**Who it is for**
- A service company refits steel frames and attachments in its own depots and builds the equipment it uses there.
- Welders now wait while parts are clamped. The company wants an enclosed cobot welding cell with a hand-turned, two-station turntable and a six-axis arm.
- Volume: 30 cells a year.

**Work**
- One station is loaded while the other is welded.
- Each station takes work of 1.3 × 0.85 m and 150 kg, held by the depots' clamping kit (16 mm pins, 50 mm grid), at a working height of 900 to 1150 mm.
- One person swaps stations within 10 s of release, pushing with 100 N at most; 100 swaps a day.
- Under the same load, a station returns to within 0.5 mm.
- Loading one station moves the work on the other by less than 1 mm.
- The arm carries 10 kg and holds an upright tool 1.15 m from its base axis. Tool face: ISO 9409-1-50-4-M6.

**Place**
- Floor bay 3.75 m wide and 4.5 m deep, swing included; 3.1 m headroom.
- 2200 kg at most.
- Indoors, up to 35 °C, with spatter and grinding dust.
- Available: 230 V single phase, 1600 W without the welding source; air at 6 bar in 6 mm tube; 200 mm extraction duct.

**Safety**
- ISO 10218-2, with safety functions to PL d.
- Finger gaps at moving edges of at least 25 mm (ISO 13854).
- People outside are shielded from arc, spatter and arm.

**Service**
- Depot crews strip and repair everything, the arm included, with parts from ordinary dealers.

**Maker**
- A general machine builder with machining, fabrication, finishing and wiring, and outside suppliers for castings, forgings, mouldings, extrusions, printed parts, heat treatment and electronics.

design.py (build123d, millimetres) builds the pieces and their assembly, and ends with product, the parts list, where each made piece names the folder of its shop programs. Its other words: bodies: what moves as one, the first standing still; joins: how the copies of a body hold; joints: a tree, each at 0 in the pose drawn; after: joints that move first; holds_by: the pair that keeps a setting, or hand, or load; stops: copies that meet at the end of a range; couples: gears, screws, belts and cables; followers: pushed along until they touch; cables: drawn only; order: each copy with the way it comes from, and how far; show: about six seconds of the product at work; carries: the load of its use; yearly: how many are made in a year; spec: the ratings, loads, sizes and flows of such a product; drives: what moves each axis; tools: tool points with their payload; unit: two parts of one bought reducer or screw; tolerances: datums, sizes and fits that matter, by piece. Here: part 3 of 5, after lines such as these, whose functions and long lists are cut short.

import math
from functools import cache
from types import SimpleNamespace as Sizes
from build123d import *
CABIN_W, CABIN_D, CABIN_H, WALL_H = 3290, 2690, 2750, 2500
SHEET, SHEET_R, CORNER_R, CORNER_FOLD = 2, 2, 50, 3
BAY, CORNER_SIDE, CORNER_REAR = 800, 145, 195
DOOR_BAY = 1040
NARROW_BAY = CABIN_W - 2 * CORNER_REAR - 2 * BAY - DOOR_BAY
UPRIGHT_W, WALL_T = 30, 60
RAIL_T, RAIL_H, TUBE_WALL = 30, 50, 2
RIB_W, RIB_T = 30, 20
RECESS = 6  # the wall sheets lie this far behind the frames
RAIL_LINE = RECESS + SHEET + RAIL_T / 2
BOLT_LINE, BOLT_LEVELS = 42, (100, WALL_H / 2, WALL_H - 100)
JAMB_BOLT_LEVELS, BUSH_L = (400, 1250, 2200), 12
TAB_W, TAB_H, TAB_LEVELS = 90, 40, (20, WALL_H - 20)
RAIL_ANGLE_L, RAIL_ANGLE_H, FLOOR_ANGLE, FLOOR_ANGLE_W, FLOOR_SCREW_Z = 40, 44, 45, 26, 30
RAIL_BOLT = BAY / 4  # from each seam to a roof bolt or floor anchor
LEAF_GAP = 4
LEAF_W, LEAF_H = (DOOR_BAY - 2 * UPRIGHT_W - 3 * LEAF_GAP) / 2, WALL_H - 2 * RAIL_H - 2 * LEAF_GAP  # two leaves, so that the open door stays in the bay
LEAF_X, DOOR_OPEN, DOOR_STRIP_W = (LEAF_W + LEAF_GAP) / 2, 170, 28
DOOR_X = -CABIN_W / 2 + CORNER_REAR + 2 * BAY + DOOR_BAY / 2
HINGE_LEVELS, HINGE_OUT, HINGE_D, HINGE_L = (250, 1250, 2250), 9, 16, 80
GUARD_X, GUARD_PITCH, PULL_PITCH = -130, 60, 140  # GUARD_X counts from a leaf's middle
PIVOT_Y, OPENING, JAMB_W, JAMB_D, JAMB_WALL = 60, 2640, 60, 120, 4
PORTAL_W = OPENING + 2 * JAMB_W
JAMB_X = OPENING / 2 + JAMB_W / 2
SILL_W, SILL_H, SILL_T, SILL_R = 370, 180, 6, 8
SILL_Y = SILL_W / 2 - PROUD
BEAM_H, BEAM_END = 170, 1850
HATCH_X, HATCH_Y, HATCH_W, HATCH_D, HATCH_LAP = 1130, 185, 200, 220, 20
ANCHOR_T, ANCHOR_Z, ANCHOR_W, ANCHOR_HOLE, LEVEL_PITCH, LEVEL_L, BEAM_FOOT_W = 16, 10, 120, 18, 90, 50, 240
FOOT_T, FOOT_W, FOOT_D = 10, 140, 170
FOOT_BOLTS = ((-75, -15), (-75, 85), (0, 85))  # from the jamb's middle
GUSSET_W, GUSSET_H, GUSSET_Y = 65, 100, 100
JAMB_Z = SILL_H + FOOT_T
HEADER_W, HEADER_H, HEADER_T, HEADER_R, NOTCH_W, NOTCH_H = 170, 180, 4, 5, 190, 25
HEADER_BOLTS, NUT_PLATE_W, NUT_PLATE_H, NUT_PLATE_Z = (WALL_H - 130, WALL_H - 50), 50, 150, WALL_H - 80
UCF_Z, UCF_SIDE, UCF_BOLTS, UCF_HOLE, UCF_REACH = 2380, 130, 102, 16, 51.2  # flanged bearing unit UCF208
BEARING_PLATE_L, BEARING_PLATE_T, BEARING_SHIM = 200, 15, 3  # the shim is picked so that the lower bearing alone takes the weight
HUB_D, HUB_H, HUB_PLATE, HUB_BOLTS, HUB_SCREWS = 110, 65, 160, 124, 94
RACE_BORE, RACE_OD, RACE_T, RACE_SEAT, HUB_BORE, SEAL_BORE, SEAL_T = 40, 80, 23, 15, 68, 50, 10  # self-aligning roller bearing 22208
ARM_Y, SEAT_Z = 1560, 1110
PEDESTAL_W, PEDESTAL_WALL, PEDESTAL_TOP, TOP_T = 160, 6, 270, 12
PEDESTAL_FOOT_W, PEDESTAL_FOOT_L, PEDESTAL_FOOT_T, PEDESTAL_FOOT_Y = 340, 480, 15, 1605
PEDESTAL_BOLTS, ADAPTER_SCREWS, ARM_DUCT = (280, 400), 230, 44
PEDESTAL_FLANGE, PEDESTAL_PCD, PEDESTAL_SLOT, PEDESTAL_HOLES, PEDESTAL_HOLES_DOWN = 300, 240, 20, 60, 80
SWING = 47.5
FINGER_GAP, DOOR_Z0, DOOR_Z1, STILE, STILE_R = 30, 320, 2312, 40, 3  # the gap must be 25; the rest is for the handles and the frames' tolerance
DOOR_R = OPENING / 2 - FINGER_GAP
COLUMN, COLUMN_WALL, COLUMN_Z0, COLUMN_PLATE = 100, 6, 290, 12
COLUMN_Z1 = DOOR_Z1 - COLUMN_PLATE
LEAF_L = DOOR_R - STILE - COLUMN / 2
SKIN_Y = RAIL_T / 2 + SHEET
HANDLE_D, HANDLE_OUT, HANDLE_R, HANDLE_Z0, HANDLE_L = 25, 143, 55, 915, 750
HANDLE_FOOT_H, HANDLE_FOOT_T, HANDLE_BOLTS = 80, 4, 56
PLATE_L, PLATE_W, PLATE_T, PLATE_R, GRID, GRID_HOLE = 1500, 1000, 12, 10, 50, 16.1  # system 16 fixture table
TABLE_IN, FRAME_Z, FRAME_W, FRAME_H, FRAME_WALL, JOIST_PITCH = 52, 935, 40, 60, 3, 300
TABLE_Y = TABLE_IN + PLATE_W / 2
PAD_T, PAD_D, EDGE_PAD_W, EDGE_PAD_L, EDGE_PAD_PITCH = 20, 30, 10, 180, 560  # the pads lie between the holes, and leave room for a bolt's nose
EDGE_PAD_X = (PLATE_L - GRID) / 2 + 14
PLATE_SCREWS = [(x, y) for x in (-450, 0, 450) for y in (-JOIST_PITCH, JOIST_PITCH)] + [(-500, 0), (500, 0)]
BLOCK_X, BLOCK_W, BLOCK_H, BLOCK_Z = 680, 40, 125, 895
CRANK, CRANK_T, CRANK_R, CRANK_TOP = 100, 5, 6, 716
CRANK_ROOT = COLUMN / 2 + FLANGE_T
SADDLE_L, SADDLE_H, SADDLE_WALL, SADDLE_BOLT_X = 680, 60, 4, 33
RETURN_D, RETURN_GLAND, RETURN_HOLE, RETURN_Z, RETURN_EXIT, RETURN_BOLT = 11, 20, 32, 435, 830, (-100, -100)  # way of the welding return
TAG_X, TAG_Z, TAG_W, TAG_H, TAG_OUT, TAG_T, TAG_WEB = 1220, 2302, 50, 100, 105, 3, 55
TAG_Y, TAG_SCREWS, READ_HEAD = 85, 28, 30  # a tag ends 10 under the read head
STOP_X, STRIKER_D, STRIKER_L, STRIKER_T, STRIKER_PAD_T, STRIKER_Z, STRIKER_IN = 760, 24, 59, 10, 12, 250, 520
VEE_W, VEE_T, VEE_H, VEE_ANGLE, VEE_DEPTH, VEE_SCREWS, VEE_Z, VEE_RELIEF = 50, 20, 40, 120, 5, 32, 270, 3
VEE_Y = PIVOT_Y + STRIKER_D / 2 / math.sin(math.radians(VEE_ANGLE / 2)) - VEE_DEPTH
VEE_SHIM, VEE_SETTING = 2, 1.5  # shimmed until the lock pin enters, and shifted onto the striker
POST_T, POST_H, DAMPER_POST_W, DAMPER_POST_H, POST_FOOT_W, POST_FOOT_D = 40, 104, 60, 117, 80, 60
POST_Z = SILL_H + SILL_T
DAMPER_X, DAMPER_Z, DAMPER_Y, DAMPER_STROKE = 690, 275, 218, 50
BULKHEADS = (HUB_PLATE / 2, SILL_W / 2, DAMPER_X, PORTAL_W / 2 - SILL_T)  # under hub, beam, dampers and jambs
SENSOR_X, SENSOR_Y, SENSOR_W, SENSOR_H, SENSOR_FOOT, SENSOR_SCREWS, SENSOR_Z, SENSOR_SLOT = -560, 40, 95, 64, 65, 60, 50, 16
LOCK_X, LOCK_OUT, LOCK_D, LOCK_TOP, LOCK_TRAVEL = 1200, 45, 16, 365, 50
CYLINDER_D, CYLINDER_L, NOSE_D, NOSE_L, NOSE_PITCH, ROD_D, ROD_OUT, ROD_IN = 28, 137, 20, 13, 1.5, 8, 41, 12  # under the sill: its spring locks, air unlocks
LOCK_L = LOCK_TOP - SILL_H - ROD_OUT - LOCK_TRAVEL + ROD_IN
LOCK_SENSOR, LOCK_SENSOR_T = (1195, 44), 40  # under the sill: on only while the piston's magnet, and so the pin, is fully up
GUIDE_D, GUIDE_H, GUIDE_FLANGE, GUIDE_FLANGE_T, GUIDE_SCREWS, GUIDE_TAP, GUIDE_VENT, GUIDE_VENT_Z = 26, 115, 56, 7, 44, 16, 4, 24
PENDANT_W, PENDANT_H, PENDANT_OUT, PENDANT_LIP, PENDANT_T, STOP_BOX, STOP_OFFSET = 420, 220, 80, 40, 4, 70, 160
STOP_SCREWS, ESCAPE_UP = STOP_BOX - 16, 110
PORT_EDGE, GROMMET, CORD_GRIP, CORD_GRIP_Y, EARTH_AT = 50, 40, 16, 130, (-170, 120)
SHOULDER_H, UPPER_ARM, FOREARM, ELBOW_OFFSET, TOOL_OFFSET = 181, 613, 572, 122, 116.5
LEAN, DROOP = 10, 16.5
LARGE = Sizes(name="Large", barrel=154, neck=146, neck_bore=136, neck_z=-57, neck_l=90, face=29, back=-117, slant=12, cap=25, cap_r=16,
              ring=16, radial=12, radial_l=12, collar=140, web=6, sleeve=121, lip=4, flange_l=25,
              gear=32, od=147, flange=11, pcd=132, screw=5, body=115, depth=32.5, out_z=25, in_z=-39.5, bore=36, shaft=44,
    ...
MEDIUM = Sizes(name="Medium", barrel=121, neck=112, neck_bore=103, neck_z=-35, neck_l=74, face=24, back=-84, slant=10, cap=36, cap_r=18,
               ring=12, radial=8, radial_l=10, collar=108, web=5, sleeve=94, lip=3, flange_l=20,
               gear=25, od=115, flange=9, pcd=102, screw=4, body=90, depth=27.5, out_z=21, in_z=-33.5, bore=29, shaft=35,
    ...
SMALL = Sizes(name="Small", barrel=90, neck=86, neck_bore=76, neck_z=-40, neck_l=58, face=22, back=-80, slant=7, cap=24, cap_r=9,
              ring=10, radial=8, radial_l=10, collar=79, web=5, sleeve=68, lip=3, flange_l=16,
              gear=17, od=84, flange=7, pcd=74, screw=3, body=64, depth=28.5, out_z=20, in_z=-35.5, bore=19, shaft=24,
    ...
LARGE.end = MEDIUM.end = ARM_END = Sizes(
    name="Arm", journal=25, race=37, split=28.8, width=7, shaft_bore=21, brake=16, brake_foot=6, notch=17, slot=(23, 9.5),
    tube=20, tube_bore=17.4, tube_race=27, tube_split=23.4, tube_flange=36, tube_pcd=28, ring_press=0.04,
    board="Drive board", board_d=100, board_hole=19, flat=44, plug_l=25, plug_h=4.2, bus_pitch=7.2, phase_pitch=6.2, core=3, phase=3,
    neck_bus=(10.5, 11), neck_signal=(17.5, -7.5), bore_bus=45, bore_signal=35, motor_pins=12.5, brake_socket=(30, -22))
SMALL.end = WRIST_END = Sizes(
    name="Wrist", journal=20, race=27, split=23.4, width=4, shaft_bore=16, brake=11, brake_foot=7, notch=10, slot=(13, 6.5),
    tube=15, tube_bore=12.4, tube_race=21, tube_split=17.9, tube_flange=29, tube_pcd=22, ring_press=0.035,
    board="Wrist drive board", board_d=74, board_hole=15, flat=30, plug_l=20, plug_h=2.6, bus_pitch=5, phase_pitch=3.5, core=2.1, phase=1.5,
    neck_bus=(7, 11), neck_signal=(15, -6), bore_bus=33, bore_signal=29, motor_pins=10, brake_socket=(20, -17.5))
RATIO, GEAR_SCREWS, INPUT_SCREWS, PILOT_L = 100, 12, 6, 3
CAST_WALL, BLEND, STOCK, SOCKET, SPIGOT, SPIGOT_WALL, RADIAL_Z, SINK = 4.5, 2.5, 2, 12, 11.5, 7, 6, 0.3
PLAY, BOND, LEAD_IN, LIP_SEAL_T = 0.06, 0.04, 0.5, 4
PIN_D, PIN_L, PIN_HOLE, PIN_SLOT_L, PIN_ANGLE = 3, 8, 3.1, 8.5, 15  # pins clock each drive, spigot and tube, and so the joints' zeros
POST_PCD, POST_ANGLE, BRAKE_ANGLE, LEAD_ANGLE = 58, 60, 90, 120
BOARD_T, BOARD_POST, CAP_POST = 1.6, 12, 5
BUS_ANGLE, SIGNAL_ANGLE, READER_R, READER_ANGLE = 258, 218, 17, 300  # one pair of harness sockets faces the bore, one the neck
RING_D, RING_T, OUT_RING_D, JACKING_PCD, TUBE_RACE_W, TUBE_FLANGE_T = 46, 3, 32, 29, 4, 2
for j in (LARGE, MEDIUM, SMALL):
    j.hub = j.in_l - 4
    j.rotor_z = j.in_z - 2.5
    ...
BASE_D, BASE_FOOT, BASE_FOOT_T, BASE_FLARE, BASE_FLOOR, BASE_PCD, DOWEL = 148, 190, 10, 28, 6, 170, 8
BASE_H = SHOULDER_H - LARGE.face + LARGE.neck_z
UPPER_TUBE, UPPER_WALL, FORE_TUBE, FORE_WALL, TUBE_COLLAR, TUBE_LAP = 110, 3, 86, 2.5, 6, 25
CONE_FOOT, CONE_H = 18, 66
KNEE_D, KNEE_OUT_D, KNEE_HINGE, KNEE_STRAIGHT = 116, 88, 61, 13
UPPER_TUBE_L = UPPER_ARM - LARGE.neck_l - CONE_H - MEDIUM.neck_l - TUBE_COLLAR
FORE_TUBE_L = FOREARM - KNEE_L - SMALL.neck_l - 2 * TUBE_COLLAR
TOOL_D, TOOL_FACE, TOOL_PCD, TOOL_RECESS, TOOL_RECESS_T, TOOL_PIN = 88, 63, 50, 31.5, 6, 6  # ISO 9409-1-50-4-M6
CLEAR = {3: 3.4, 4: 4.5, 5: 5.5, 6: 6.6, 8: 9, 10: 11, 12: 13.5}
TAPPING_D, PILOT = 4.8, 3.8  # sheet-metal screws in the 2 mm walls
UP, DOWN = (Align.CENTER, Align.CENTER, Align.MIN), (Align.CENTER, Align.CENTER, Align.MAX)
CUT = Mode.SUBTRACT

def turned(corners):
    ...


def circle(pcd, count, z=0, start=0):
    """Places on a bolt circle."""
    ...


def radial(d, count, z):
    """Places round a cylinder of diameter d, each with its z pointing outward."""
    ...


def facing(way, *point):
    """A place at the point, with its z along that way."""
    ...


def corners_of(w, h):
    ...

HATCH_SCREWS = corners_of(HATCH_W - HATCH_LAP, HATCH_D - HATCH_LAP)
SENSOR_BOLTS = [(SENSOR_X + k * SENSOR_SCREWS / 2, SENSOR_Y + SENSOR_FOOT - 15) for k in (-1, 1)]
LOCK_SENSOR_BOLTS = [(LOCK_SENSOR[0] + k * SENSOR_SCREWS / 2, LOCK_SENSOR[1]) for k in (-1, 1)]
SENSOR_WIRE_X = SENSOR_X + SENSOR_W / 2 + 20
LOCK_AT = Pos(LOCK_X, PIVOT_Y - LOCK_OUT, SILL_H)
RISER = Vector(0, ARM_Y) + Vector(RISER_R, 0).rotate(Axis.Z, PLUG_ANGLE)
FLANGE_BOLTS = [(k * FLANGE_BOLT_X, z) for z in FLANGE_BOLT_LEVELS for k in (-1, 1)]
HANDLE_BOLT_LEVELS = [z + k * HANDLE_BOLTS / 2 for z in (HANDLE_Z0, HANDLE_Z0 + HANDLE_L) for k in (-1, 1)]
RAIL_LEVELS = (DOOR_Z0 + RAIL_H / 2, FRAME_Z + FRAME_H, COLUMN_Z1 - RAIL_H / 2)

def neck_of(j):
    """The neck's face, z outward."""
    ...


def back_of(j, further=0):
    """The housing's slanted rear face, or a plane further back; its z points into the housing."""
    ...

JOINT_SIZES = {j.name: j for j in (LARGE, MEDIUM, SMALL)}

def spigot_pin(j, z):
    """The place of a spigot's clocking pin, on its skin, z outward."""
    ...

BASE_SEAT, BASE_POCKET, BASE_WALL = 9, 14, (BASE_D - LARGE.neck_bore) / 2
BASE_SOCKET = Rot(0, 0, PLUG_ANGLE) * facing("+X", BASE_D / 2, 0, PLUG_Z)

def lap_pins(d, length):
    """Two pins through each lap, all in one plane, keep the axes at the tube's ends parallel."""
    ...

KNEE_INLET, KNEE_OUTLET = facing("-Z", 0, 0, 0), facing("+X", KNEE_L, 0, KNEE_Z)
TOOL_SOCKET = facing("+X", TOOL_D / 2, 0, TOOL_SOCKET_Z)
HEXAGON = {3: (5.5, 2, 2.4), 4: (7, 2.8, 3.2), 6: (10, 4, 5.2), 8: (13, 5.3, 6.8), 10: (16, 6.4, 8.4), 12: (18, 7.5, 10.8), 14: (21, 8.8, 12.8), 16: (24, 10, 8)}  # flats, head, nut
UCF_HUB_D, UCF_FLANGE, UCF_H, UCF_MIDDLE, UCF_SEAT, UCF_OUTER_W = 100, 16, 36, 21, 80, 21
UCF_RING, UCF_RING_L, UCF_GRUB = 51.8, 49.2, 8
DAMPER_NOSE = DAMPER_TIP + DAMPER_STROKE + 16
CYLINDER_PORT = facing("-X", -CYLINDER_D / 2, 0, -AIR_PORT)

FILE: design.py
@cache
def make_reducer_housing(size):
    j = JOINT_SIZES[size]
    front = j.out_z - PILOT_L - 0.5
    with BuildPart() as case:
        revolve(turned([(j.shaft + 0.9, -j.depth), (j.body, -j.depth, 0.8), (j.body, 0), (j.od, 0), (j.od, j.flange), (j.body, j.flange), (j.body, front, 0.8),
                        (j.out_d + 0.9, front), (j.out_d + 0.9, 2), (j.shaft + 0.9, 2)]), Axis.Z)
        with Locations(*circle(j.pcd, GEAR_SCREWS)):
            Cylinder(j.screw / 2 + 0.25, j.flange, align=UP, mode=CUT)
    return case.part


@cache
def make_reducer_output(size):
    j = JOINT_SIZES[size]
    with BuildPart() as disc:
        revolve(turned([(j.shaft + 0.9, 2.3), (j.out_d, 2.3, 0.5), (j.out_d, j.out_z, 0.4), (j.shaft + 0.9, j.out_z)]), Axis.Z)
        with Locations(*circle(j.out_pcd, GEAR_SCREWS, j.out_z)):
            Cylinder(j.screw / 2, 2 * j.screw, align=DOWN, mode=CUT)
    return disc.part


INPUT_TAP = 4.5


@cache
def make_reducer_input(size):
    j = JOINT_SIZES[size]
    with BuildPart() as shaft:
        revolve(turned([(j.bore, j.in_z), (j.in_d, j.in_z, 0.4), (j.in_d, -j.depth - 0.4), (j.shaft, -j.depth - 0.4), (j.shaft, j.out_z - 1, 0.5), (j.bore, j.out_z - 1)]), Axis.Z)
        with Locations(*circle(j.in_pcd, INPUT_SCREWS, j.in_z)):
            Cylinder(j.in_screw / 2, INPUT_TAP, align=UP, mode=CUT)
    return shaft.part


@cache
def make_stator(size):
    """The stack between its potted end windings; the Hall sensors' board lies on the rear one."""
    j = JOINT_SIZES[size]
    outer, inner, back = j.stator - 2 * j.rim, j.gap_d + 2.6, j.stack_z - j.stack
    with BuildPart() as stator:
        revolve(turned([(j.gap_d, j.stack_z), (inner, j.stack_z), (inner, j.stack_z + j.coil, 1), (outer, j.stack_z + j.coil, 1), (outer, j.stack_z), (j.stator, j.stack_z),
                        (j.stator, back), (outer, back), (outer, back - j.coil - 2, 1), (inner, back - j.coil - 2, 1), (inner, back), (j.gap_d, back)]), Axis.Z)
        with Locations(*circle(j.gap_d, 18, j.stack_z)):
            Box(2, 1.2, j.stack, align=DOWN, mode=CUT)  # slot mouths
    return stator.part


@cache
def make_rotor(size):
    j = JOINT_SIZES[size]
    with BuildPart() as rotor:
        Cylinder(j.gap_d / 2 - 0.6, j.stack + 4, align=DOWN)
        Hole(j.rotor_bore / 2)
        with Locations(*circle(j.gap_d - 1.2, 20)):
            Box(3, 0.6, j.stack + 4, align=DOWN, mode=CUT)  # between the magnets
    return rotor.part


BRAKE_TAP = 7


@cache
def make_brake_magnet(size):
    """z = 0 is its seat, and it reaches toward -z."""
    j, end = JOINT_SIZES[size], JOINT_SIZES[size].end
    with BuildPart() as magnet:
        revolve(turned([(end.journal + 6, 0), (j.brake_d, 0), (j.brake_d, -end.brake, 0.5), (end.journal + 6, -end.brake), (end.journal + 6, -5.2), (j.disc + 1, -5.2),
                        (j.disc + 1, -1.8), (end.journal + 6, -1.8)]), Axis.Z)
        with Locations(*[at * Rot(180, 0, 0) for at in circle(j.brake_pcd, 3, -end.brake, BRAKE_ANGLE)]):
            CounterBoreHole(CLEAR[3] / 2, 3, end.brake - end.brake_foot, end.brake)
        with Locations(*circle(POST_PCD, 3, -end.brake, POST_ANGLE)):
            Cylinder(3 / 2, BRAKE_TAP, align=UP, mode=CUT)
        with Locations(*circle(j.disc + 4, 1, 0, LEAD_ANGLE)):
            Box(j.brake_d, end.notch, end.brake, align=(Align.MIN, Align.CENTER, Align.MAX), mode=CUT)  # way of the motor's leads
    return magnet.part


@cache
def make_brake_disc(size):
    j, end = JOINT_SIZES[size], JOINT_SIZES[size].end
    hub = end.journal + 5
    with BuildPart() as disc:
        revolve(turned([(0, -1), (hub, -1), (hub, -2), (j.disc, -2), (j.disc, -5), (hub, -5), (hub, -end.brake - 1), (0, -end.brake - 1)]), Axis.Z)
        with BuildSketch():
            Circle((end.tail + BOND) / 2)
            Rectangle(hub, end.flats + BOND, mode=Mode.INTERSECT)
        extrude(amount=-end.brake - 1, mode=CUT)
    return disc.part


@cache
def make_motor_ring(size):
    bore = JOINT_SIZES[size].end.ring_bore
    with BuildPart() as ring:
        revolve(turned([(bore, 0), (RING_D, 0), (RING_D, -2 * RING_T - 1), (OUT_RING_D + 3, -2 * RING_T - 1), (OUT_RING_D + 3, -RING_T), (bore, -RING_T)]), Axis.Z)
        with Locations(*circle(JACKING_PCD, 2)):
            Hole(3 / 2)  # two M3 screws jack it off its seat
    return ring.part


@cache
def make_encoder_reader():
    with BuildPart() as reader:
        Box(12, 14, 3, align=UP)
    return reader.part


# ================================================================ layout
# Every copy is booked once: its place, its body, what joins it, and the step at which it goes on.
PLACES, BODIES, JOINS, ORDER, FASTENERS = {}, {"frame": []}, [], [], {}
X, Y, Z = Vector(1, 0, 0), Vector(0, 1, 0), Vector(0, 0, 1)
WASHER_T, WASHER_12_T, TOOTHED_T, EARTH_LUG_T, RETURN_LUG_T = 1.6, 2.5, 0.5, 0.8, 2


def point(at, *local):
    return (at * Pos(*local)).position


def way(at, local=Z):
    return point(at, *local) - at.position


def listed(vector):
    return [round(v, 4) for v in vector]


def book(piece, body, *places):
    names = []
    for at in places:
        PLACES.setdefault(piece, []).append(at)
        names.append(f"{piece}-{len(PLACES[piece])}")
    BODIES.setdefault(body, []).extend(names)
    return names


def step(steps, names, comes_from, travel):
    steps.append({"put": names, "from": listed(comes_from), "travel": travel} if steps else {"put": names})


def put(steps, piece, body, at, comes_from=Z, travel=300, **joins):
    """One copy in one step; joins: weld=[copies], glue=[copies] and so on."""
    name, = book(piece, body, at)
    step(steps, [name], comes_from, travel)
    JOINS.extend([name, other, kind] for kind, others in joins.items() for other in others)
    return name


def put_group(steps, name, group, comes_from, travel):
    steps.append({"group": name, "steps": group})
    steps.append({"put": ["@" + name], "from": listed(comes_from), "travel": travel})


def fasten(steps, piece, body, places, travel, *by):
    """Copies that come in along their own z, from where the moves in by lead; those that are parallel share a step."""
    names, batches = book(piece, body, *places), {}
    for name, at in zip(names, places):
        batches.setdefault(tuple(listed(way(at))), []).append(name)
    for comes_from, batch in batches.items():
        if any(by):
            steps.append({"put": batch, "path": [listed(move) for move in (Vector(comes_from) * travel, *by)]})
        else:
            step(steps, batch, comes_from, travel)
    return names


def screws(steps, standard, d, length, body, places, clear=15, by=None):
    """In the arm, on the turntable and at its stops, whatever has no lock nut goes in with medium threadlocker."""
    kind = {"ISO4762": "Cap screw", "ISO7380": "Button screw", "ISO10642": "Countersunk screw", "ISO4017": "Bolt"}[standard]
    FASTENERS[f"{kind} M{d}x{length}"] = f"{standard} M{d}x{length}"
    return fasten(steps, f"{kind} M{d}x{length}", body, places, length + clear, by)


def tapping_screws(steps, length, body, places):
    FASTENERS[f"Tapping screw {length}"] = f"TAPPING {TAPPING_D}x{length}"
    return fasten(steps, f"Tapping screw {length}", body, places, length + 15)


def crush_sleeves(steps, piece, body, tube, places):
    """Pushed through a tube, welded and ground flush."""
    JOINS.extend([name, tube, "weld"] for name in fasten(steps, piece, body, places, 70))


def bolts(steps, standard, d, length, body, places, grip, by=None, locked=False):
    screws(steps, standard, d, length, body, places, by=by)
    nut = f"Lock nut M{d}" if locked else f"Nut M{d}"
    FASTENERS[nut] = f"ISO7040 M{d}" if locked else f"ISO4032 M{d}"
    fasten(steps, nut, body, [at * facing("-Z", 0, 0, -grip) for at in places], length - grip + 10, by)


def weld_nuts(steps, d, plate, spots, z):
    """Projection welded to the underside."""
    JOINS.extend([plate, name, "weld"] for name in fasten(steps, f"Weld nut M{d}", "frame", [facing("-Z", x, y, z) for x, y in spots], 200))


def earth_screw(steps, at):
    """Through a sheet from its far side; at lies on a masked spot of the near one."""
    screws(steps, "ISO7380", 4, 8, "frame", [at * facing("-Z", 0, 0, -SHEET)])
    FASTENERS["Nut M4"] = "ISO4032 M4"
    for piece, z in (("Toothed washer", 0), ("Earth lug", TOOTHED_T), ("Nut M4", TOOTHED_T + EARTH_LUG_T)):
        put(steps, piece, "frame", at * Pos(0, 0, z), way(at), 30)


# ---------------------------------------------------------------- sill and beam, welded upside down
base = []
sill = put(base, "Sill", "frame", Pos())
weld_nuts(base, 10, sill, [(x, PIVOT_Y + y) for x, y in corners_of(HUB_BOLTS, HUB_BOLTS)], SILL_H - SILL_T)
weld_nuts(base, 12, sill, [(side * (JAMB_X + x), PIVOT_Y + y) for side in (-1, 1) for x, y in FOOT_BOLTS], SILL_H - SILL_T)
for x in [side * x for x in BULKHEADS for side in (-1, 1)]:
    put(base, "Sill bulkhead", "frame", Pos(x, SILL_Y, 0) * Rot(0, 0, 90) * Rot(90, 0, 0), -Z, weld=[sill])
beam = put(base, "Base beam", "frame", Pos(0, BEAM_END, 0), Y, weld=[sill])
weld_nuts(base, 12, beam, [(x, PEDESTAL_FOOT_Y + y) for x, y in corners_of(*PEDESTAL_BOLTS)], BEAM_H - SILL_T)
beam_end = put(base, "Beam end", "frame", facing("-Y", 0, BEAM_END - SILL_T / 2, 0), Y, weld=[beam])
ANCHORS = [Pos(side * HATCH_X, SILL_Y, ANCHOR_Z) * Rot(0, 0, 90) for side in (-1, 1)] + [Pos(0, BEAM_END + ANCHOR_W / 2, ANCHOR_Z)]
for at in ANCHORS[:2]:
    put(base, "Anchor plate", "frame", at, -Z, weld=[sill])
put(base, "Beam foot", "frame", ANCHORS[2], Y, weld=[beam_end])
for side in (-1, 1):
    for piece, x, y in (("Stop post", STOP_X, VEE_Y + VEE_T + VEE_SHIM + POST_T / 2), ("Damper post", DAMPER_X, DAMPER_Y)):
        foot = put(base, "Post foot", "frame", Pos(side * x, y, SILL_H), weld=[sill])
        put(base, piece, "frame", Pos(side * x, y, POST_Z), weld=[foot])
ORDER += [{"group": "base frame", "steps": base}, {"put": ["@base frame"]}]
LEVELLERS = [at * Pos(k * LEVEL_PITCH / 2, 0, 0) for at in ANCHORS for k in (-1, 1)]
FASTENERS["Thin nut M16"] = "ISO4035 M16"
fasten(ORDER, "Thin nut M16", "frame", [at * Pos(0, 0, ANCHOR_T) for at in LEVELLERS], SILL_H)
screws(ORDER, "ISO4017", 16, LEVEL_L, "frame", [at * Pos(0, 0, LEVEL_L - ANCHOR_Z) for at in LEVELLERS], SILL_H)

# ---------------------------------------------------------------- hub, stops and lock
PIVOT = Pos(0, PIVOT_Y, 0)
hub = []
hub_body = put(hub, "Hub", "frame", PIVOT * Pos(0, 0, JAMB_Z))
put(hub, "Lower hub seal", "frame", PIVOT * Pos(0, 0, JAMB_Z + 2), -Z, 30, press=[hub_body])
put(hub, "Hub plate", "frame", PIVOT * Pos(0, 0, SILL_H), -Z, 50)
screws(hub, "ISO10642", 6, 20, "frame", [PIVOT * at * Rot(180, 0, 0) for at in circle(HUB_SCREWS, 4, SILL_H + SINK)])
race_at = PIVOT * Pos(0, 0, JAMB_Z + RACE_SEAT)
rings = book("Lower bearing outer ring", "frame", race_at) + book("Lower bearing inner ring", "turntable", race_at)
step(hub, rings, Z, 80)
JOINS.append([rings[0], hub_body, "press"])
put(hub, "Upper hub seal", "frame", PIVOT * Pos(0, 0, JAMB_Z + HUB_H - SEAL_T - 1), Z, 30, press=[hub_body])
put_group(ORDER, "hub", hub, Z, 200)
screws(ORDER, "ISO4017", 10, 25, "frame", [PIVOT * Pos(x, y, JAMB_Z) for x, y in corners_of(HUB_BOLTS, HUB_BOLTS)])
FASTENERS["Washer M8"] = "ISO7089 M8"
for side, name in ((-1, "left"), (1, "right")):
    vee = facing("-Y", side * STOP_X, VEE_Y, VEE_Z)
    put(ORDER, "Vee shim", "frame", vee * Pos(0, 0, -VEE_T - VEE_SHIM), -Y, 60)
    put(ORDER, "Vee block", "frame", vee, -Y, 60)
    seats = [vee * facing("-Z", k * VEE_SCREWS / 2, 0, -VEE_T - VEE_SHIM - POST_T) for k in (-1, 1)]
    fasten(ORDER, "Washer M8", "frame", seats, 20)
    screws(ORDER, "ISO4762", 8, 55, "frame", [at * Pos(0, 0, WASHER_T) for at in seats])
    nose = facing("+Y", side * DAMPER_X, DAMPER_NOSE, DAMPER_Z)
    step(ORDER, book("Damper body", "frame", nose) + book("Damper rod", f"{name} damper rod", nose), Y, 200)
    fasten(ORDER, "Damper nut", "frame", [facing(face, side * DAMPER_X, DAMPER_Y + k * POST_T / 2, DAMPER_Z) for k, face in ((-1, "-Y"), (1, "+Y"))], 180)
put(ORDER, "Sensor bracket", "frame", Pos(SENSOR_X, SENSOR_Y, SILL_H))
screws(ORDER, "ISO7380", 5, 10, "frame", [Pos(x, y, SILL_H + TAG_T) for x, y in SENSOR_BOLTS])
put(ORDER, "Sill grommet", "frame", Pos(SENSOR_WIRE_X, PIVOT_Y, SILL_H), Z, 20)
SENSOR_T = 30
put(ORDER, "Table sensor", "frame", facing("+Y", SENSOR_X, SENSOR_Y + TAG_T, SILL_H + SENSOR_Z))
screws(ORDER, "ISO7380", 5, 10, "frame", [facing("-Y", SENSOR_X + k * SENSOR_SCREWS / 2, SENSOR_Y, SILL_H + SENSOR_Z) for k in (-1, 1)])
ORDER.append({"put": book("Lock sensor", "frame", facing("-Z", *LOCK_SENSOR, SILL_H - SILL_T)),  # goes in through the hatch
              "path": [[0, 0, -10], [HATCH_X - LOCK_SENSOR[0], HATCH_Y - LOCK_SENSOR[1], 0], [0, 0, SILL_H]]})
screws(ORDER, "ISO7380", 5, 12, "frame", [Pos(x, y, SILL_H) for x, y in LOCK_SENSOR_BOLTS])
lock = []
step(lock, book("Lock cylinder body", "frame", LOCK_AT) + book("Lock cylinder rod", "lock pin", LOCK_AT), Z, 0)
PIN_AT = LOCK_AT * Pos(0, 0, LOCK_TOP - LOCK_L - SILL_H)
put(lock, "Nut M8", "lock pin", PIN_AT * Pos(0, 0, -HEXAGON[ROD_D][2]), Z, 40)
put(lock, "Lock pin", "lock pin", PIN_AT, Z, 40)
put(lock, "Lock guide", "frame", LOCK_AT, Z, 200)
put_group(ORDER, "lock", lock, Z, 200)
screws(ORDER, "ISO7380", 5, 12, "frame", [LOCK_AT * at for at in circle(GUIDE_SCREWS, 3, GUIDE_FLANGE_T, 90)])
ORDER.append({"put": book("Air fitting", "frame", LOCK_AT * CYLINDER_PORT),  # goes in through the hatch
              "path": [[HATCH_X - LOCK_X, 0, 0], [0, HATCH_Y - LOCK_AT.position.Y, 0], [0, 0, SILL_H]]})

# ---------------------------------------------------------------- pedestal and jambs
pedestal, SEAT = [], Pos(0, ARM_Y, SEAT_Z)
FOOT_Z = BEAM_H + PEDESTAL_FOOT_T
put(ORDER, "Pedestal foot", "frame", Pos(0, PEDESTAL_FOOT_Y, BEAM_H))
screws(ORDER, "ISO4017", 12, 35, "frame", [Pos(x, PEDESTAL_FOOT_Y + y, FOOT_Z) for x, y in corners_of(*PEDESTAL_BOLTS)])
put(ORDER, "Foot grommet", "frame", Pos(RISER.X, RISER.Y, FOOT_Z), Z, 40)
foot = put(pedestal, "Pedestal flange", "frame", Pos(0, ARM_Y, FOOT_Z))
tube = put(pedestal, "Pedestal tube", "frame", Pos(0, ARM_Y, FOOT_Z + PEDESTAL_FOOT_T), weld=[foot])
put(pedestal, "Pedestal cap", "frame", SEAT * Pos(0, 0, -2 * TOP_T), weld=[tube])
put_group(ORDER, "pedestal", pedestal, Z, 300)
FASTENERS["Washer M12"] = "ISO7089 M12"
for start, aside in ((0, Y), (90, X)):
    seats = [Pos(0, ARM_Y, 0) * at for at in circle(PEDESTAL_PCD, 2, FOOT_Z + PEDESTAL_FOOT_T, start)]
    fasten(ORDER, "Washer M12", "frame", seats, 20, aside * PEDESTAL_FLANGE)
    screws(ORDER, "ISO4017", 12, 30, "frame", [at * Pos(0, 0, WASHER_12_T) for at in seats], by=aside * PEDESTAL_FLANGE)
adapter = put(ORDER, "Adapter plate", "frame", SEAT)
screws(ORDER, "ISO10642", 10, 25, "frame", [SEAT * at for at in circle(ADAPTER_SCREWS, 4, -SINK)])
FASTENERS |= {"Dowel": f"ISO2338 {DOWEL}x20", "Clocking pin": f"ISO2338 {PIN_D}x{PIN_L}"}
for at in circle(BASE_PCD, 2, -TOP_T):
    put(ORDER, "Dowel", "frame", SEAT * at, Z, 40, press=[adapter])
for side, name in ((-1, "Left"), (1, "Right")):
    jamb, at = [], Pos(side * JAMB_X, PIVOT_Y, 0)
    foot = put(jamb, "Jamb foot", "frame", at * Pos(0, 0, SILL_H + FOOT_T / 2) * Rot(0, 90 - 90 * side, 0))
    tube = put(jamb, f"{name} jamb", "frame", at, weld=[foot])
    crush_sleeves(jamb, "Jamb bush", "frame", tube, [facing("+X" if side > 0 else "-X", side * PORTAL_W / 2, BOLT_LINE, z) for z in JAMB_BOLT_LEVELS])
    put(jamb, "Nut plate", "frame", Plane((side * (OPENING / 2 + JAMB_WALL), PIVOT_Y, NUT_PLATE_Z), Z, X * side).location, weld=[tube])
    put(jamb, "Jamb gusset", "frame", Pos(side * OPENING / 2, GUSSET_Y, JAMB_Z) * Rot(0, 0, 90 + 90 * side) * Rot(90, 0, 0), weld=[foot, tube])
    put_group(ORDER, f"{name.lower()} jamb", jamb, Z, 400)
    screws(ORDER, "ISO4017", 12, 30, "frame", [at * Pos(side * x, y, JAMB_Z) for x, y in FOOT_BOLTS])
    put(ORDER, "Hatch cover", "frame", Pos(side * HATCH_X, HATCH_Y, SILL_H))
    screws(ORDER, "ISO7380", 5, 8, "frame", [Pos(side * HATCH_X + x, HATCH_Y + y, SILL_H + SHEET) for x, y in HATCH_SCREWS])

# ---------------------------------------------------------------- partition and header
TURN = PIVOT * Rot(0, 0, SWING)
door = []
column = put(door, "Column", "turntable", TURN)
crush_sleeves(door, "Column sleeve", "turntable", column, [TURN * facing("+Y", x, 0, z) for x, z in FLANGE_BOLTS])
low = put(door, "Column plate", "turntable", TURN * Pos(0, 0, COLUMN_Z0 - COLUMN_PLATE), -Z, weld=[column])
high = put(door, "Column plate", "turntable", TURN * Pos(0, 0, COLUMN_Z1), Z, weld=[column])
put(door, "Lower stub", "turntable", TURN, -Z, weld=[low])
put(door, "Upper stub", "turntable", TURN, Z, weld=[high])

for half, stile in ((TURN, "Far stile"), (TURN * Rot(0, 0, 180), "Handle stile")):
    along, across, middle = way(half, X), way(half, Y), COLUMN / 2 + LEAF_L / 2
    rails = [put(door, "Partition rail", "turntable", half * Pos(middle, 0, z), along, weld=[column]) for z in RAIL_LEVELS]
    edge = put(door, stile, "turntable", half * Pos(DOOR_R - STILE / 2, 0, 0) if stile == "Far stile" else TURN * Pos(STILE / 2 - DOOR_R, 0, 0), along, weld=rails)
    strut = put(door, "Partition strut", "turntable", half * Pos(BLOCK_X, 0, 0), across, weld=rails[:2])
    skins = {}
    for side, face in ((1, "+Y"), (-1, "-Y")):  # plug welded
        skins[side] = put(door, "Partition skin", "turntable", half * facing(face, middle, side * RAIL_T / 2, (DOOR_Z0 + DOOR_Z1) / 2), across * side, weld=[edge, column, strut, *rails])
        put(door, "Table block", "turntable", half * Pos(BLOCK_X, side * SKIN_Y, BLOCK_Z) * Rot(0, 0, 90 - 90 * side), across * side, weld=[skins[side]])
    put(door, "Lock tab", "turntable", half * Pos(LOCK_X, -SKIN_Y, DOOR_Z0) * Rot(0, 0, 180), -across, weld=[skins[-1]])
    tag_at = half * Pos(TAG_X, SKIN_Y, TAG_Z)
    bracket = put(door, "Tag bracket", "turntable", tag_at, across, weld=[skins[1]])
    put(door, "Tag gusset", "turntable", tag_at * Pos(0, TAG_T, -TAG_T) * Rot(0, 0, 90) * Rot(-90, 0, 0), across, weld=[bracket])
crush_sleeves(door, "Stile sleeve", "turntable", edge, [TURN * facing("+Y", STILE / 2 - DOOR_R, 0, z) for z in HANDLE_BOLT_LEVELS])
pad = put(door, "Striker pad", "turntable", TURN * Pos(-STOP_X, 0, DOOR_Z0), -Z, weld=rails[:1])
put(door, "Striker plate", "turntable", TURN * facing("-Y", VEE_W / 2 - STOP_X, 0, STRIKER_Z), -Z, weld=[pad])
STRIKER_AT = TURN * Pos(-STOP_X, 0, DOOR_Z0 - STRIKER_PAD_T - STRIKER_L)
put(door, "Striker sleeve", "turntable", STRIKER_AT, -Z)
screws(door, "ISO4762", 10, 70, "turntable", [STRIKER_AT * Rot(180, 0, 0)])
for at in PLACES["Tag bracket"]:
    put(door, "Coded tag", "turntable", at * Pos(0, TAG_Y, 0), Z, 40)
    screws(door, "ISO7380", 4, 10, "turntable", [at * facing("-Z", k * TAG_SCREWS / 2, TAG_Y, -TAG_T) for k in (-1, 1)])
for side, face in ((1, "+Y"), (-1, "-Y")):
    handle, at = [], TURN * Pos(STILE / 2 - DOOR_R, side * STILE / 2, HANDLE_Z0)
    bow = put(handle, "Handle", "turntable", at * Rot(0, 0, 90 - 90 * side) * Pos(0, HANDLE_FOOT_T, 0))
    for z in (0, HANDLE_L):
        put(handle, "Handle foot", "turntable", at * facing(face, 0, 0, z), way(TURN, Y) * -side, 50, weld=[bow])
    put_group(door, f"handle {face}", handle, way(TURN, Y) * side, 200)
bolts(door, "ISO4762", 6, 55, "turntable", [TURN * facing("-Y", STILE / 2 - DOOR_R, -STILE / 2 - HANDLE_FOOT_T, z) for z in HANDLE_BOLT_LEVELS], STILE + 2 * HANDLE_FOOT_T)
put_group(ORDER, "partition", door, Z, 2600)

header, HEADER_Z = [], WALL_H - HEADER_H
channel_name = put(header, "Header", "frame", PIVOT * Pos(0, 0, HEADER_Z))
for side in (-1, 1):
    put(header, "Header end", "frame", PIVOT * Pos(side * OPENING / 2, 0, HEADER_Z) * Rot(0, 0, -90 * side) * Rot(90, 0, 0), -Z, weld=[channel_name])
put(header, "Bearing plate", "frame", PIVOT * Pos(0, 0, UCF_Z + BEARING_SHIM), -Z, weld=[channel_name])
put(header, "Bearing shim", "frame", PIVOT * Pos(0, 0, UCF_Z), -Z, 150)
ucf = PIVOT * facing("-Z", 0, 0, UCF_Z)
step(header, book("Flange bearing housing", "frame", ucf) + book("Flange bearing outer ring", "frame", ucf * Pos(0, 0, UCF_MIDDLE))
     + book("Flange bearing inner ring", "turntable", ucf * Pos(0, 0, UCF_REACH - UCF_RING_L)), -Z, 150)
screws(header, "ISO4017", 14, 35, "frame", [ucf * Pos(x, y, UCF_FLANGE) for x, y in corners_of(UCF_BOLTS, UCF_BOLTS)])
READ_AT = PIVOT * facing("+Y", TAG_X, HEADER_W / 2, HEADER_Z + READ_HEAD / 2)
put(header, "Read head", "frame", READ_AT, Y, 60)
screws(header, "ISO4762", 4, 8, "frame", [READ_AT * Pos(k * TAG_SCREWS / 2, 0, 4) for k in (-1, 1)], READ_HEAD)
put_group(ORDER, "header", header, Z, 300)
screws(ORDER, "ISO4017", 10, 25, "frame", [PIVOT * facing(face, side * (OPENING / 2 - FOOT_T), 0, z) for side, face in ((-1, "+X"), (1, "-X")) for z in HEADER_BOLTS])

# ---------------------------------------------------------------- supports and tables
TABLES = [TURN, TURN * Rot(0, 0, 180)]


def put_cheek(steps, at, comes_from, flange, strips=()):
    """Three lengths, butt welded one to the next."""
    names = [flange]
    for piece in ("Support cheek", "Knee cheek", "Upper cheek"):
        names.append(put(steps, piece, "turntable", at, comes_from, weld=[names[-1], *strips]))
    return names[1:]


for k, half in enumerate(TABLES):
    crank, along, across = [], way(half, X), way(half, Y)
    put(ORDER, "Column grommet", "turntable", half * facing("+Y", 0, COLUMN / 2, RETURN_Z), across, 20)
    flange = put(crank, "Support flange", "turntable", half * facing("-Y", 0, CRANK_ROOT, 0))
    near = put_cheek(crank, half * Pos((CRANK_T - CRANK) / 2, 0, 0), -along, flange)
    strips = [put(crank, name, "turntable", half, along, weld=[flange, *near]) for name in ("Upper strip", "Lower strip")]
    far = put_cheek(crank, half * Pos((CRANK - CRANK_T) / 2, 0, 0), along, flange, strips)
    post = put(crank, "Support post", "turntable", half * Pos(0, TABLE_Y, CRANK_TOP), weld=[near[-1], far[-1], *strips])
    saddle_at = half * Pos(0, TABLE_Y, FRAME_Z - SADDLE_H / 2)
    saddle = put(crank, "Saddle", "turntable", saddle_at, weld=[post])
    crush_sleeves(crank, "Long table sleeve", "turntable", saddle, [saddle_at * Pos(x, y, 0) for x, y in corners_of(2 * SADDLE_BOLT_X, 2 * JOIST_PITCH)])
    put(crank, "Return gland", "turntable", half * facing("-Y", 0, TABLE_Y - CRANK / 2, RETURN_EXIT), -across, 20)
    put_group(ORDER, f"support {k + 1}", crank, across, 200)
bolts(ORDER, "ISO4017", 12, 140, "turntable", [TURN * facing("-Y", x, -CRANK_ROOT, z) for x, z in FLANGE_BOLTS], 2 * CRANK_ROOT, way(TURN, X) * 250, locked=True)
for half, shade in zip(TABLES, ("Dark", "Light")):
    frame, along, across, centre = [], way(half, X), way(half, Y), half * Pos(0, TABLE_Y, FRAME_Z + FRAME_H / 2)
    first = put(frame, f"{shade} frame end", "turntable", centre * Pos(FRAME_W / 2 - PLATE_L / 2, 0, 0))
    sides = [put(frame, f"{shade} frame side", "turntable", centre * Pos(0, k * (PLATE_W - FRAME_W) / 2, 0), along, weld=[first]) for k in (-1, 1)]
    joists = {y: put(frame, f"{shade} frame joist", "turntable", centre * Pos(0, y, 0), along, weld=[first]) for y in (-JOIST_PITCH, 0, JOIST_PITCH)}
    ends = {-1: first, 1: put(frame, f"{shade} frame end", "turntable", centre * Pos(PLATE_L / 2 - FRAME_W / 2, 0, 0), along, weld=[*sides, *joists.values()])}
    for y in (-JOIST_PITCH, JOIST_PITCH):
        crush_sleeves(frame, "Long table sleeve", "turntable", joists[y], [centre * Pos(k * SADDLE_BOLT_X, y, 0) for k in (-1, 1)])
    crush_sleeves(frame, "Short table sleeve", "turntable", sides[0], [centre * facing("-Y", k * BLOCK_X, (FRAME_W - PLATE_W) / 2, 0) for k in (-1, 1)])
    for x, y in PLATE_SCREWS:
        put(frame, "Screw pad", "turntable", centre * Pos(x, y, FRAME_H / 2), Z, 30, weld=[joists[y]])
    for x, y in corners_of(2 * EDGE_PAD_X, EDGE_PAD_PITCH):
        put(frame, "Edge pad", "turntable", centre * Pos(x, y, FRAME_H / 2), Z, 30, weld=[ends[x // abs(x)]])
    put_group(ORDER, f"{shade.lower()} table frame", frame, Z, 200)
    seats = [centre * Pos(x, y, FRAME_H / 2) for x, y in corners_of(2 * SADDLE_BOLT_X, 2 * JOIST_PITCH)]
    bolts(ORDER, "ISO4017", 10, 140, "turntable", seats, FRAME_H + SADDLE_H, locked=True)
    screws(ORDER, "ISO4017", 10, 60, "turntable", [centre * facing("+Y", k * BLOCK_X, FRAME_W - PLATE_W / 2, 0) for k in (-1, 1)])
    top = centre * Pos(0, 0, FRAME_H / 2 + PAD_T + PLATE_T)
    put(ORDER, "Fixture plate", "turntable", top, Z, 200)
    screws(ORDER, "ISO10642", 8, 20, "turntable", [top * Pos(x, y, -SINK) for x, y in PLATE_SCREWS], 1000)
    under = top * facing("-Z", *RETURN_BOLT, -PLATE_T)
    put(ORDER, "Return lug", "turntable", under, -Z, 100)
    screws(ORDER, "ISO4017", 10, 12, "turntable", [under * Pos(0, 0, RETURN_LUG_T)], 100)


# ---------------------------------------------------------------- arm
def joint_frame(centre, j, axis, neck):
    """centre: where the neck's axis meets the barrel's."""
    return Plane(centre - axis * j.neck_z, neck, axis).location


UPWARD = Vector(0, math.sin(math.radians(LEAN)), math.cos(math.radians(LEAN)))
FORWARD = Vector(0, -math.cos(math.radians(DROOP)), -math.sin(math.radians(DROOP)))
SHOULDER_OFFSET, WRIST_OFFSET = (j.neck_l + j.face - j.neck_z for j in (LARGE, SMALL))
SHOULDER = Vector(0, ARM_Y, SEAT_Z + SHOULDER_H)
ARM_ROOT = SHOULDER - X * SHOULDER_OFFSET
ELBOW = ARM_ROOT + UPWARD * UPPER_ARM
WRIST_1 = ELBOW + X * ELBOW_OFFSET + FORWARD * FOREARM
WRIST_2 = WRIST_1 - X * WRIST_OFFSET
WRIST_3 = WRIST_2 - Z * WRIST_OFFSET
# name, size, centre, way of the output, way of the neck, how the output flange is clocked, bodies of housing and output
AXES = [Sizes(name=name, j=j, at=joint_frame(centre, j, axis, neck), out=joint_frame(centre, j, axis, clock), case=case, driven=driven) for name, j, centre, axis, neck, clock, case, driven in (
    ("base", LARGE, SHOULDER, -Z, -X, X, "shoulder", "frame"),
    ("shoulder", LARGE, ARM_ROOT, X, UPWARD, Z, "upper arm", "shoulder"),
    ("elbow", MEDIUM, ELBOW, X, -UPWARD, FORWARD, "upper arm", "forearm"),
    ("wrist 1", SMALL, WRIST_1, -X, -FORWARD, Z, "forearm", "wrist 1"),
    ("wrist 2", SMALL, WRIST_2, -Z, X, Y, "wrist 1", "wrist 2"),
    ("wrist 3", SMALL, WRIST_3, -Y, Z, Z, "wrist 2", "tool flange"))]
BACKWARD = Rot(180, 0, 0)
READER_AT = Rot(0, 0, READER_ANGLE) * Pos(READER_R, 0, 0)


def clocking_pins(steps, body, holder, places):
    """Each is pressed in along its place's -z, until its end lies there."""
    for at in places:
        put(steps, "Clocking pin", body, at * Pos(0, 0, -PIN_L), way(at), 15, press=[holder])


def put_spigot(steps, piece, body, at, j, z, *coming, **joins):
    """A piece with a spigot, and the pin that stands proud of it."""
    name = put(steps, piece, body, at, *coming, **joins)
    clocking_pins(steps, body, name, [at * spigot_pin(j, z) * Pos(0, 0, PIN_L - SPIGOT_WALL)])
    return name


def build_joint(a):
    """Books one joint, and gives the steps that build it on the bench. It strips again from both ends: nothing that bars the way is glued."""
    j, at, size, end, rotor, ahead = a.j, a.at, a.j.name, a.j.end, f"{a.name} rotor", way(a.at)
    spindle, gear, drive, steps, card = [], [], [], [], []
    shaft = put(spindle, f"{size} rotor shaft", rotor, at)
    seat = at * Pos(0, 0, j.in_z - TUBE_RACE_W)
    (race,), (steady,) = book(f"{end.name} tube bearing outer ring", rotor, seat), book(f"{end.name} tube bearing inner ring", a.driven, seat)
    step(spindle, [race, steady], ahead, 20)
    JOINS.append([race, shaft, "glue"])
    a.gear = book(f"{size} reducer housing", a.case, at) + book(f"{size} reducer output", a.driven, a.out) + book(f"{size} reducer input", rotor, at)
    step(gear, a.gear, ahead, 0)
    put_group(gear, f"{a.name} shaft", spindle, -ahead, 30)
    screws(gear, "ISO4762", j.in_screw, j.in_l, rotor, [at * p * BACKWARD for p in circle(j.in_pcd, INPUT_SCREWS, j.in_z - j.hub)])
    magnets = put(gear, f"{size} rotor", rotor, at * Pos(0, 0, j.rotor_z), -ahead, 90, glue=[shaft])
    seat = at * Pos(0, 0, j.wall_z - end.width)
    (outer,), (inner,) = book(f"{end.name} bearing outer ring", a.case, seat), book(f"{end.name} bearing inner ring", rotor, seat)
    step(gear, [outer, inner], -ahead, 40)  # pressed to the shaft's shoulder; the outer ring is bonded at the depth that it then finds

    sleeve = put(drive, f"{size} motor sleeve", a.case, at)
    JOINS.extend([[outer, sleeve, "glue"], [inner, shaft, "press"]])
    a.motor = [put(drive, f"{size} stator", a.case, at, ahead, 90, glue=[sleeve]), magnets]
    put_group(drive, f"{a.name} gear", gear, ahead, 130)
    brake_at = at * Pos(0, 0, j.brake_z)
    step(drive, book(f"{size} brake magnet", a.case, brake_at) + book(f"{size} brake disc", rotor, brake_at), -ahead, 40)
    screws(drive, "ISO4762", 3, 12, a.case, [at * p * BACKWARD for p in circle(j.brake_pcd, 3, j.brake_z - end.brake_foot, BRAKE_ANGLE)])
    put(drive, f"{end.name} motor encoder ring", rotor, at * Pos(0, 0, j.post_z - 1), -ahead, 20, press=[shaft])
    fasten(drive, "Board standoff", a.case, [at * p * BACKWARD for p in circle(POST_PCD, 3, j.post_z, POST_ANGLE)], 20)

    housing = put(steps, f"{size} housing", a.case, at)
    clocking_pins(steps, a.case, housing, [at * p for p in circle(j.pcd, 1, -0.5, PIN_ANGLE)])
    put_group(steps, f"{a.name} drive", drive, ahead, 160)
    screws(steps, "ISO4762", j.screw, j.flange_l, a.case, [at * p for p in circle(j.pcd, GEAR_SCREWS, j.flange)])
    put(steps, f"{size} lip seal", a.case, at * Pos(0, 0, j.face - 1 - LEAD_IN - LIP_SEAL_T), ahead, 20, press=[housing])
    put_spigot(steps, f"{size} output flange", a.driven, a.out, j, j.face + RADIAL_Z, ahead, 40)
    screws(steps, "ISO4762", j.screw, j.out_l, a.driven, [a.out * p for p in circle(j.out_pcd, GEAR_SCREWS, j.web_z)])
    tube = put(steps, f"{size} cable tube", a.driven, a.out, ahead, 170, press=[steady])
    screws(steps, "ISO4762", 3, 6, a.driven, [a.out * p for p in circle(end.tube_pcd, 3, j.web_z + TUBE_FLANGE_T)])
    put(steps, f"{end.name} output encoder ring", a.driven, a.out * Pos(0, 0, j.tube_z), -ahead, 40, press=[tube])
    board = put(card, end.board, a.case, at * Pos(0, 0, j.board_z) * BACKWARD)
    put(card, "Encoder reader", a.case, at * Pos(0, 0, j.board_z) * READER_AT, ahead, 20, solder=[board])
    put_group(steps, f"{a.name} board", card, -ahead, 60)
    fasten(steps, "Cap standoff", a.case, [at * p * BACKWARD for p in circle(POST_PCD, 3, j.board_z - BOARD_T, POST_ANGLE)], 50)
    return steps


def close_joint(steps, a):
    """Once the arm stands and its leads are plugged in."""
    j, behind = a.j, -way(a.at)
    put(steps, f"{j.name} cap gasket", a.case, a.at * back_of(j).location, behind, 60)
    put(steps, f"{j.name} cap", a.case, a.at, behind, 70)
    screws(steps, "ISO4762", 3, 5, a.case, [a.at * p * BACKWARD for p in circle(POST_PCD, 3, j.board_z - BOARD_T - CAP_POST - 2, POST_ANGLE)])


def bond_link(body, along, first, tube, last):
    """A tube between two ends, each given as (piece, place, joint size), the tube as (piece, place, diameter, length)."""
    steps, (piece, at, d, length) = [], tube
    ends = [put_spigot(steps, first[0], body, first[1], first[2], -RADIAL_Z)]
    name = put(steps, piece, body, at, along, 60, glue=ends)
    ends.append(put_spigot(steps, last[0], body, last[1], last[2], -RADIAL_Z, along, 60, glue=[name]))
    for k, pin in enumerate(lap_pins(d - 2 * SINK, length)):
        clocking_pins(steps, body, ends[k // 2], [at * pin])
    return steps


def pin_neck(steps, body, mouth, d, j, length=None):
    """The radial screws of a neck whose face is mouth, z outward."""
    screws(steps, "ISO10642", 4, length or j.radial_l, body, [mouth * p for p in radial(d - 2 * SINK, j.radial, -RADIAL_Z)])


J1, J2, J3, J4, J5, J6 = AXES
KNEE, TOOL = J3.out * Pos(0, 0, MEDIUM.face), J6.out * Pos(0, 0, SMALL.face)
forearm, root, tip = [], KNEE * KNEE_OUTLET, J4.at * neck_of(SMALL)
put(forearm, "Elbow", "forearm", KNEE)
limb = bond_link("forearm", FORWARD, ("Forearm tube end", root, SMALL), ("Forearm tube", root * Pos(0, 0, TUBE_COLLAR), FORE_TUBE, FORE_TUBE_L), ("Forearm tube end", tip, SMALL))
put_group(forearm, "forearm tube", limb, FORWARD, 60)
pin_neck(forearm, "forearm", root, KNEE_OUT_D, SMALL, 12)

arm, root, tip = [], J2.at * neck_of(LARGE), J3.at * neck_of(MEDIUM)
arm += [{"group": "base joint", "steps": build_joint(J1)}, {"put": ["@base joint"]}]
put_group(arm, "shoulder joint", build_joint(J2), -X, 100)
pin_neck(arm, "shoulder", J1.at * neck_of(LARGE), LARGE.neck, LARGE)
limb = bond_link("upper arm", UPWARD, ("Shoulder cone", root, LARGE), ("Upper arm tube", root * Pos(0, 0, CONE_H), UPPER_TUBE, UPPER_TUBE_L), ("Upper arm tube end", tip, MEDIUM))
put_group(arm, "upper arm tube", limb, UPWARD, 60)
pin_neck(arm, "upper arm", root, LARGE.neck, LARGE)
put_group(arm, "elbow joint", build_joint(J3), UPWARD, 60)
pin_neck(arm, "upper arm", tip, MEDIUM.neck, MEDIUM)
put_group(arm, "forearm", forearm, X, 60)
pin_neck(arm, "forearm", KNEE * KNEE_INLET, KNEE_D, MEDIUM, 12)
for a in (J4, J5, J6):
    mouth = a.at * neck_of(SMALL)
    put_group(arm, f"{a.name} joint", build_joint(a), -way(mouth), 60)
    pin_neck(arm, a.case, mouth, SMALL.neck, SMALL)
put(arm, "Tool flange", "tool flange", TOOL, -Y, 60)
pin_neck(arm, "tool flange", TOOL * BACKWARD, TOOL_D, SMALL, 12)
put(arm, "Tool socket", "tool flange", TOOL * TOOL_SOCKET, Z, 30)

stand = []
put(stand, "Arm base", "frame", SEAT)
put(stand, "Base connector", "frame", SEAT * BASE_SOCKET, way(BASE_SOCKET), 40)
put_group(ORDER, "arm base", stand, Z, 100)
screws(ORDER, "ISO4762", 8, 20, "frame", [SEAT * p for p in circle(BASE_PCD, 4, BASE_SEAT, 45)])
put_group(ORDER, "arm", arm, Z, 200)
pin_neck(ORDER, "frame", SEAT * Pos(0, 0, BASE_H), BASE_D, LARGE)
for a in AXES:
    close_joint(ORDER, a)


# ---------------------------------------------------------------- walls
def put_upright(steps, piece, at, comes_from=Z, **joins):
    tube = put(steps, piece, "frame", at, comes_from, **joins)
    crush_sleeves(steps, "Upright sleeve", "frame", tube, [at * facing("+X", 0, BOLT_LINE, z) for z in BOLT_LEVELS])
    return tube


def wall_panel(name, at, bay=BAY, rib=False, upright="Upright", sheets=("Wall sheet", "Wall sheet"), on_rail=None):
    """A welded panel: two uprights, three rails and two stitch-welded sheets. on_rail: a piece on the middle rail, its place and its way in."""
    steps, along, inward, size = [], way(at, X), way(at, Y), "Wall rail" if bay == BAY else "Narrow rail"
    first = put_upright(steps, upright, at * Pos(UPRIGHT_W / 2 - bay / 2, 0, 0))
    rails = [put(steps, size, "frame", at * Pos(0, y, z), along, weld=[first]) for y, z in ((RAIL_LINE, RAIL_H / 2), (RAIL_T / 2, WALL_H / 2), (RAIL_LINE, WALL_H - RAIL_H / 2))]
    second = put_upright(steps, upright, at * Pos(bay / 2 - UPRIGHT_W / 2, 0, 0), along, weld=rails)
    crush_sleeves(steps, "Rail sleeve", "frame", rails[2], [at * Pos(k * (bay / 2 - RAIL_BOLT), RAIL_LINE, WALL_H - RAIL_H / 2) for k in (-1, 1)])
    for k, sheet in enumerate(sheets):
        middle = WALL_H / 2 + (2 * k - 1) * (WALL_H + RAIL_H) / 4
        skin = put(steps, sheet, "frame", at * facing("-Y", 0, RECESS + SHEET, middle) * Rot(0, 0, 180 - 180 * k), -inward, 100, weld=[first, second, *rails[k:k + 2]])
        if rib:
            put(steps, "Wall rib", "frame", at * Pos(0, RECESS + SHEET + RIB_T / 2, (RAIL_H, (WALL_H + RAIL_H) / 2)[k]), inward, 100, weld=[skin, *rails[k:k + 2]])
    if on_rail:
        put(steps, on_rail[0], "frame", *on_rail[1:], 100, weld=rails[1:2])
    put_group(ORDER, name, steps, -inward, 300)


def close_seam(at, head=1, angle=None):
    """Bolts, clamp, angles and tabs where two panels meet; head, angle: the sides of the bolts' heads and of the rail angle (0 for none)."""
    face, angle, clamp = "+X" if head > 0 else "-X", head if angle is None else angle, UPRIGHT_W + SHEET
    put(ORDER, "Seam clamp", "frame", at * Pos(0, 0, BOLT_LEVELS[1]), way(at, Y), 80)
    if angle:
        put(ORDER, "Rail angle", "frame", at * Pos(angle * clamp, RAIL_T, BOLT_LEVELS[1]) * Rot(0, 90 - 90 * angle, 0), way(at, Y), 80)
    bolts(ORDER, "ISO4762", 8, 75, "frame", [at * facing(face, head * UPRIGHT_W, BOLT_LINE, z) for z in BOLT_LEVELS[::2]], 2 * UPRIGHT_W, way(at, Y) * REACH_IN)
    bolts(ORDER, "ISO4762", 8, 75, "frame", [at * facing(face, head * (clamp + SHEET * (angle == head)), BOLT_LINE, BOLT_LEVELS[1])], 2 * clamp + SHEET * abs(angle), way(at, Y) * REACH_IN)
    fasten(ORDER, "Seam tab", "frame", [at * facing("-Y", 0, 0, z) for z in TAB_LEVELS], 30)
    tapping_screws(ORDER, 9.5, "frame", [at * facing("-Y", k * UPRIGHT_W / 2, -SHEET, z) for z in TAB_LEVELS for k in (-1, 1)])
    feet = [at * Pos(k * UPRIGHT_W / 2, WALL_T, 0) for k in (-1, 1)]
    step(ORDER, book("Floor angle", "frame", *feet), way(at, Y), 60)
    tapping_screws(ORDER, 9.5, "frame", [foot * facing("+Y", 0, SHEET, FLOOR_SCREW_Z) for foot in feet])


def bolt_corner(at, head):
    bolts(ORDER, "ISO4762", 8, 45, "frame", [at * facing("+X" if head > 0 else "-X", head * UPRIGHT_W, BOLT_LINE, z) for z in BOLT_LEVELS], UPRIGHT_W + SHEET, way(at, Y) * REACH_IN)


REACH_IN = 60  # the bolts of the walls come from inside the cabin
PENDANT_Z = (WALL_H + RAIL_H - PENDANT_H) / 2 + PORT_EDGE
WALLS = {side: Pos(side * CABIN_W / 2, CABIN_D / 2, 0) * Rot(0, 0, 90 * side) for side in (-1, 1)}
REAR, PENDANT_BAY = Pos(0, CABIN_D, 0) * Rot(0, 0, 180), WALLS[1] * Pos(-BAY, 0, 0)
for side, name in ((-1, "Left"), (1, "Right")):
    wall = WALLS[side]
    put(ORDER, f"{name} front corner", "frame", Pos(side * CABIN_W / 2, 0, 0), X * side)
    screws(ORDER, "ISO4017", 8, 12, "frame", [facing("+X" if side > 0 else "-X", side * (PORTAL_W / 2 + SHEET), BOLT_LINE, z) for z in JAMB_BOLT_LEVELS])
    for k in (-1, 0, 1):
        ported = side > 0 and k < 0
        wall_panel(f"{name.lower()} panel {k + 2}", wall * Pos(side * k * BAY, 0, 0), rib=k == 0, sheets=("Wall sheet", "Ported sheet" if ported else "Wall sheet"),
                   on_rail=("Pendant bracket", PENDANT_BAY * Pos(0, 0, PENDANT_Z), X) if ported else None)
        if k < 0:
            bolt_corner(wall * Pos(-side * 1.5 * BAY, 0, 0), side)
        else:
            close_seam(wall * Pos(side * (k - 0.5) * BAY, 0, 0), -side)
    put(ORDER, "Rear corner", "frame", Pos(side * CABIN_W / 2, CABIN_D, WALL_H * (side < 0)) * (Rot(180, 0, 0) if side < 0 else Rot(0, 0, 180)), Y)
    bolt_corner(wall * Pos(side * 1.5 * BAY, 0, 0), -side)
REAR_END = CABIN_W / 2 - CORNER_REAR
CABINET_BAY, DOORWAY = REAR * Pos(REAR_END - BAY / 2, 0, 0), REAR * Pos(-DOOR_X, 0, 0)
wall_panel("cabinet panel", CABINET_BAY, upright="Cabinet upright", sheets=("Service sheet", "Wall sheet"))
bolt_corner(REAR * Pos(REAR_END, 0, 0), -1)
REAR_BAY = REAR * Pos(REAR_END - 1.5 * BAY, 0, 0)
ESCAPE_AT = REAR_BAY * facing("+Y", 0, RAIL_T + PENDANT_T, WALL_H / 2 + ESCAPE_UP)
wall_panel("rear panel", REAR_BAY, on_rail=("Button plate", ESCAPE_AT, -Y))
close_seam(REAR * Pos(REAR_END - BAY, 0, 0))
wall_panel("narrow panel", REAR * Pos(NARROW_BAY / 2 - REAR_END, 0, 0), NARROW_BAY, sheets=("Narrow sheet", "Narrow sheet"))
bolt_corner(REAR * Pos(-REAR_END, 0, 0), 1)

# ---------------------------------------------------------------- service door
# Each leaf's own frame has its hinges toward +x; the second is the first one turned over.
LEAVES = {name: DOORWAY * Pos(0, SHEET + RAIL_T / 2, WALL_H / 2) * Rot(0, turn, 0) * Pos(LEAF_X, 0, 0) for name, turn in (("service door", 0), ("second leaf", 180))}
HINGES = {name: at * Pos(LEAF_W / 2 + LEAF_GAP / 2, -HINGE_OUT - SHEET - RAIL_T / 2, 0) for name, at in LEAVES.items()}
doorway = []
first = put_upright(doorway, "Upright", DOORWAY * Pos(UPRIGHT_W / 2 - DOOR_BAY / 2, 0, 0))
heads = [put(doorway, "Door head", "frame", DOORWAY * Pos(0, RAIL_LINE, z), -X, weld=[first]) for z in (RAIL_H / 2, WALL_H - RAIL_H / 2)]
post = put_upright(doorway, "Upright", DOORWAY * Pos(DOOR_BAY / 2 - UPRIGHT_W / 2, 0, 0), -X, weld=heads)
for (name, at), holder in zip(LEAVES.items(), (post, first)):
    leaf, along = [], way(at, X)
    edge = put(leaf, "Service stile", name, at * Pos(RAIL_H / 2 - LEAF_W / 2, 0, 0))
    rails = [put(leaf, "Service rail", name, at * Pos(0, 0, k * (LEAF_H - RAIL_H) / 2), along, weld=[edge]) for k in (-1, 1)]
    second = put(leaf, "Service stile", name, at * Pos(LEAF_W / 2 - RAIL_H / 2, 0, 0), along, weld=rails)
    skin = put(leaf, "Service skin", name, at * facing("-Y", 0, -RAIL_T / 2, 0), Y, weld=[edge, second, *rails])
    for z in HINGE_LEVELS:
        put(leaf, "Hinge doubler", name, at * facing("+Y", LEAF_W / 2 - RAIL_H / 2, RAIL_T / 2, z - WALL_H / 2), -Y, 60, weld=[second])
    put_group(doorway, name, leaf, Y, 200)
    for z in HINGE_LEVELS:
        hinge_at = HINGES[name] * Pos(0, 0, z - WALL_H / 2)
        halves = book("Hinge fixed leaf", "frame", hinge_at) + book("Hinge moving leaf", name, hinge_at)
        step(doorway, halves, Y, 60)
        JOINS += [[halves[0], holder, "weld"], [halves[1], skin, "weld"]]
put(doorway, "Door strip", "service door", DOORWAY * facing("-Y", 0, 0, WALL_H / 2), Y, 60, weld=["Service skin-1"])
put_group(ORDER, "doorway", doorway, Y, 300)
close_seam(DOORWAY * Pos(DOOR_BAY / 2, 0, 0), -1, 1)
close_seam(DOORWAY * Pos(-DOOR_BAY / 2, 0, 0), 1, 0)
ARMATURE_T = RAIL_LINE - RAIL_T / 2 - SHEET
GUARDS = [DOORWAY * facing("+Y", side * (LEAF_X + GUARD_X), RAIL_LINE + RAIL_T / 2, WALL_H - RAIL_H / 2) for side in (1, -1)]
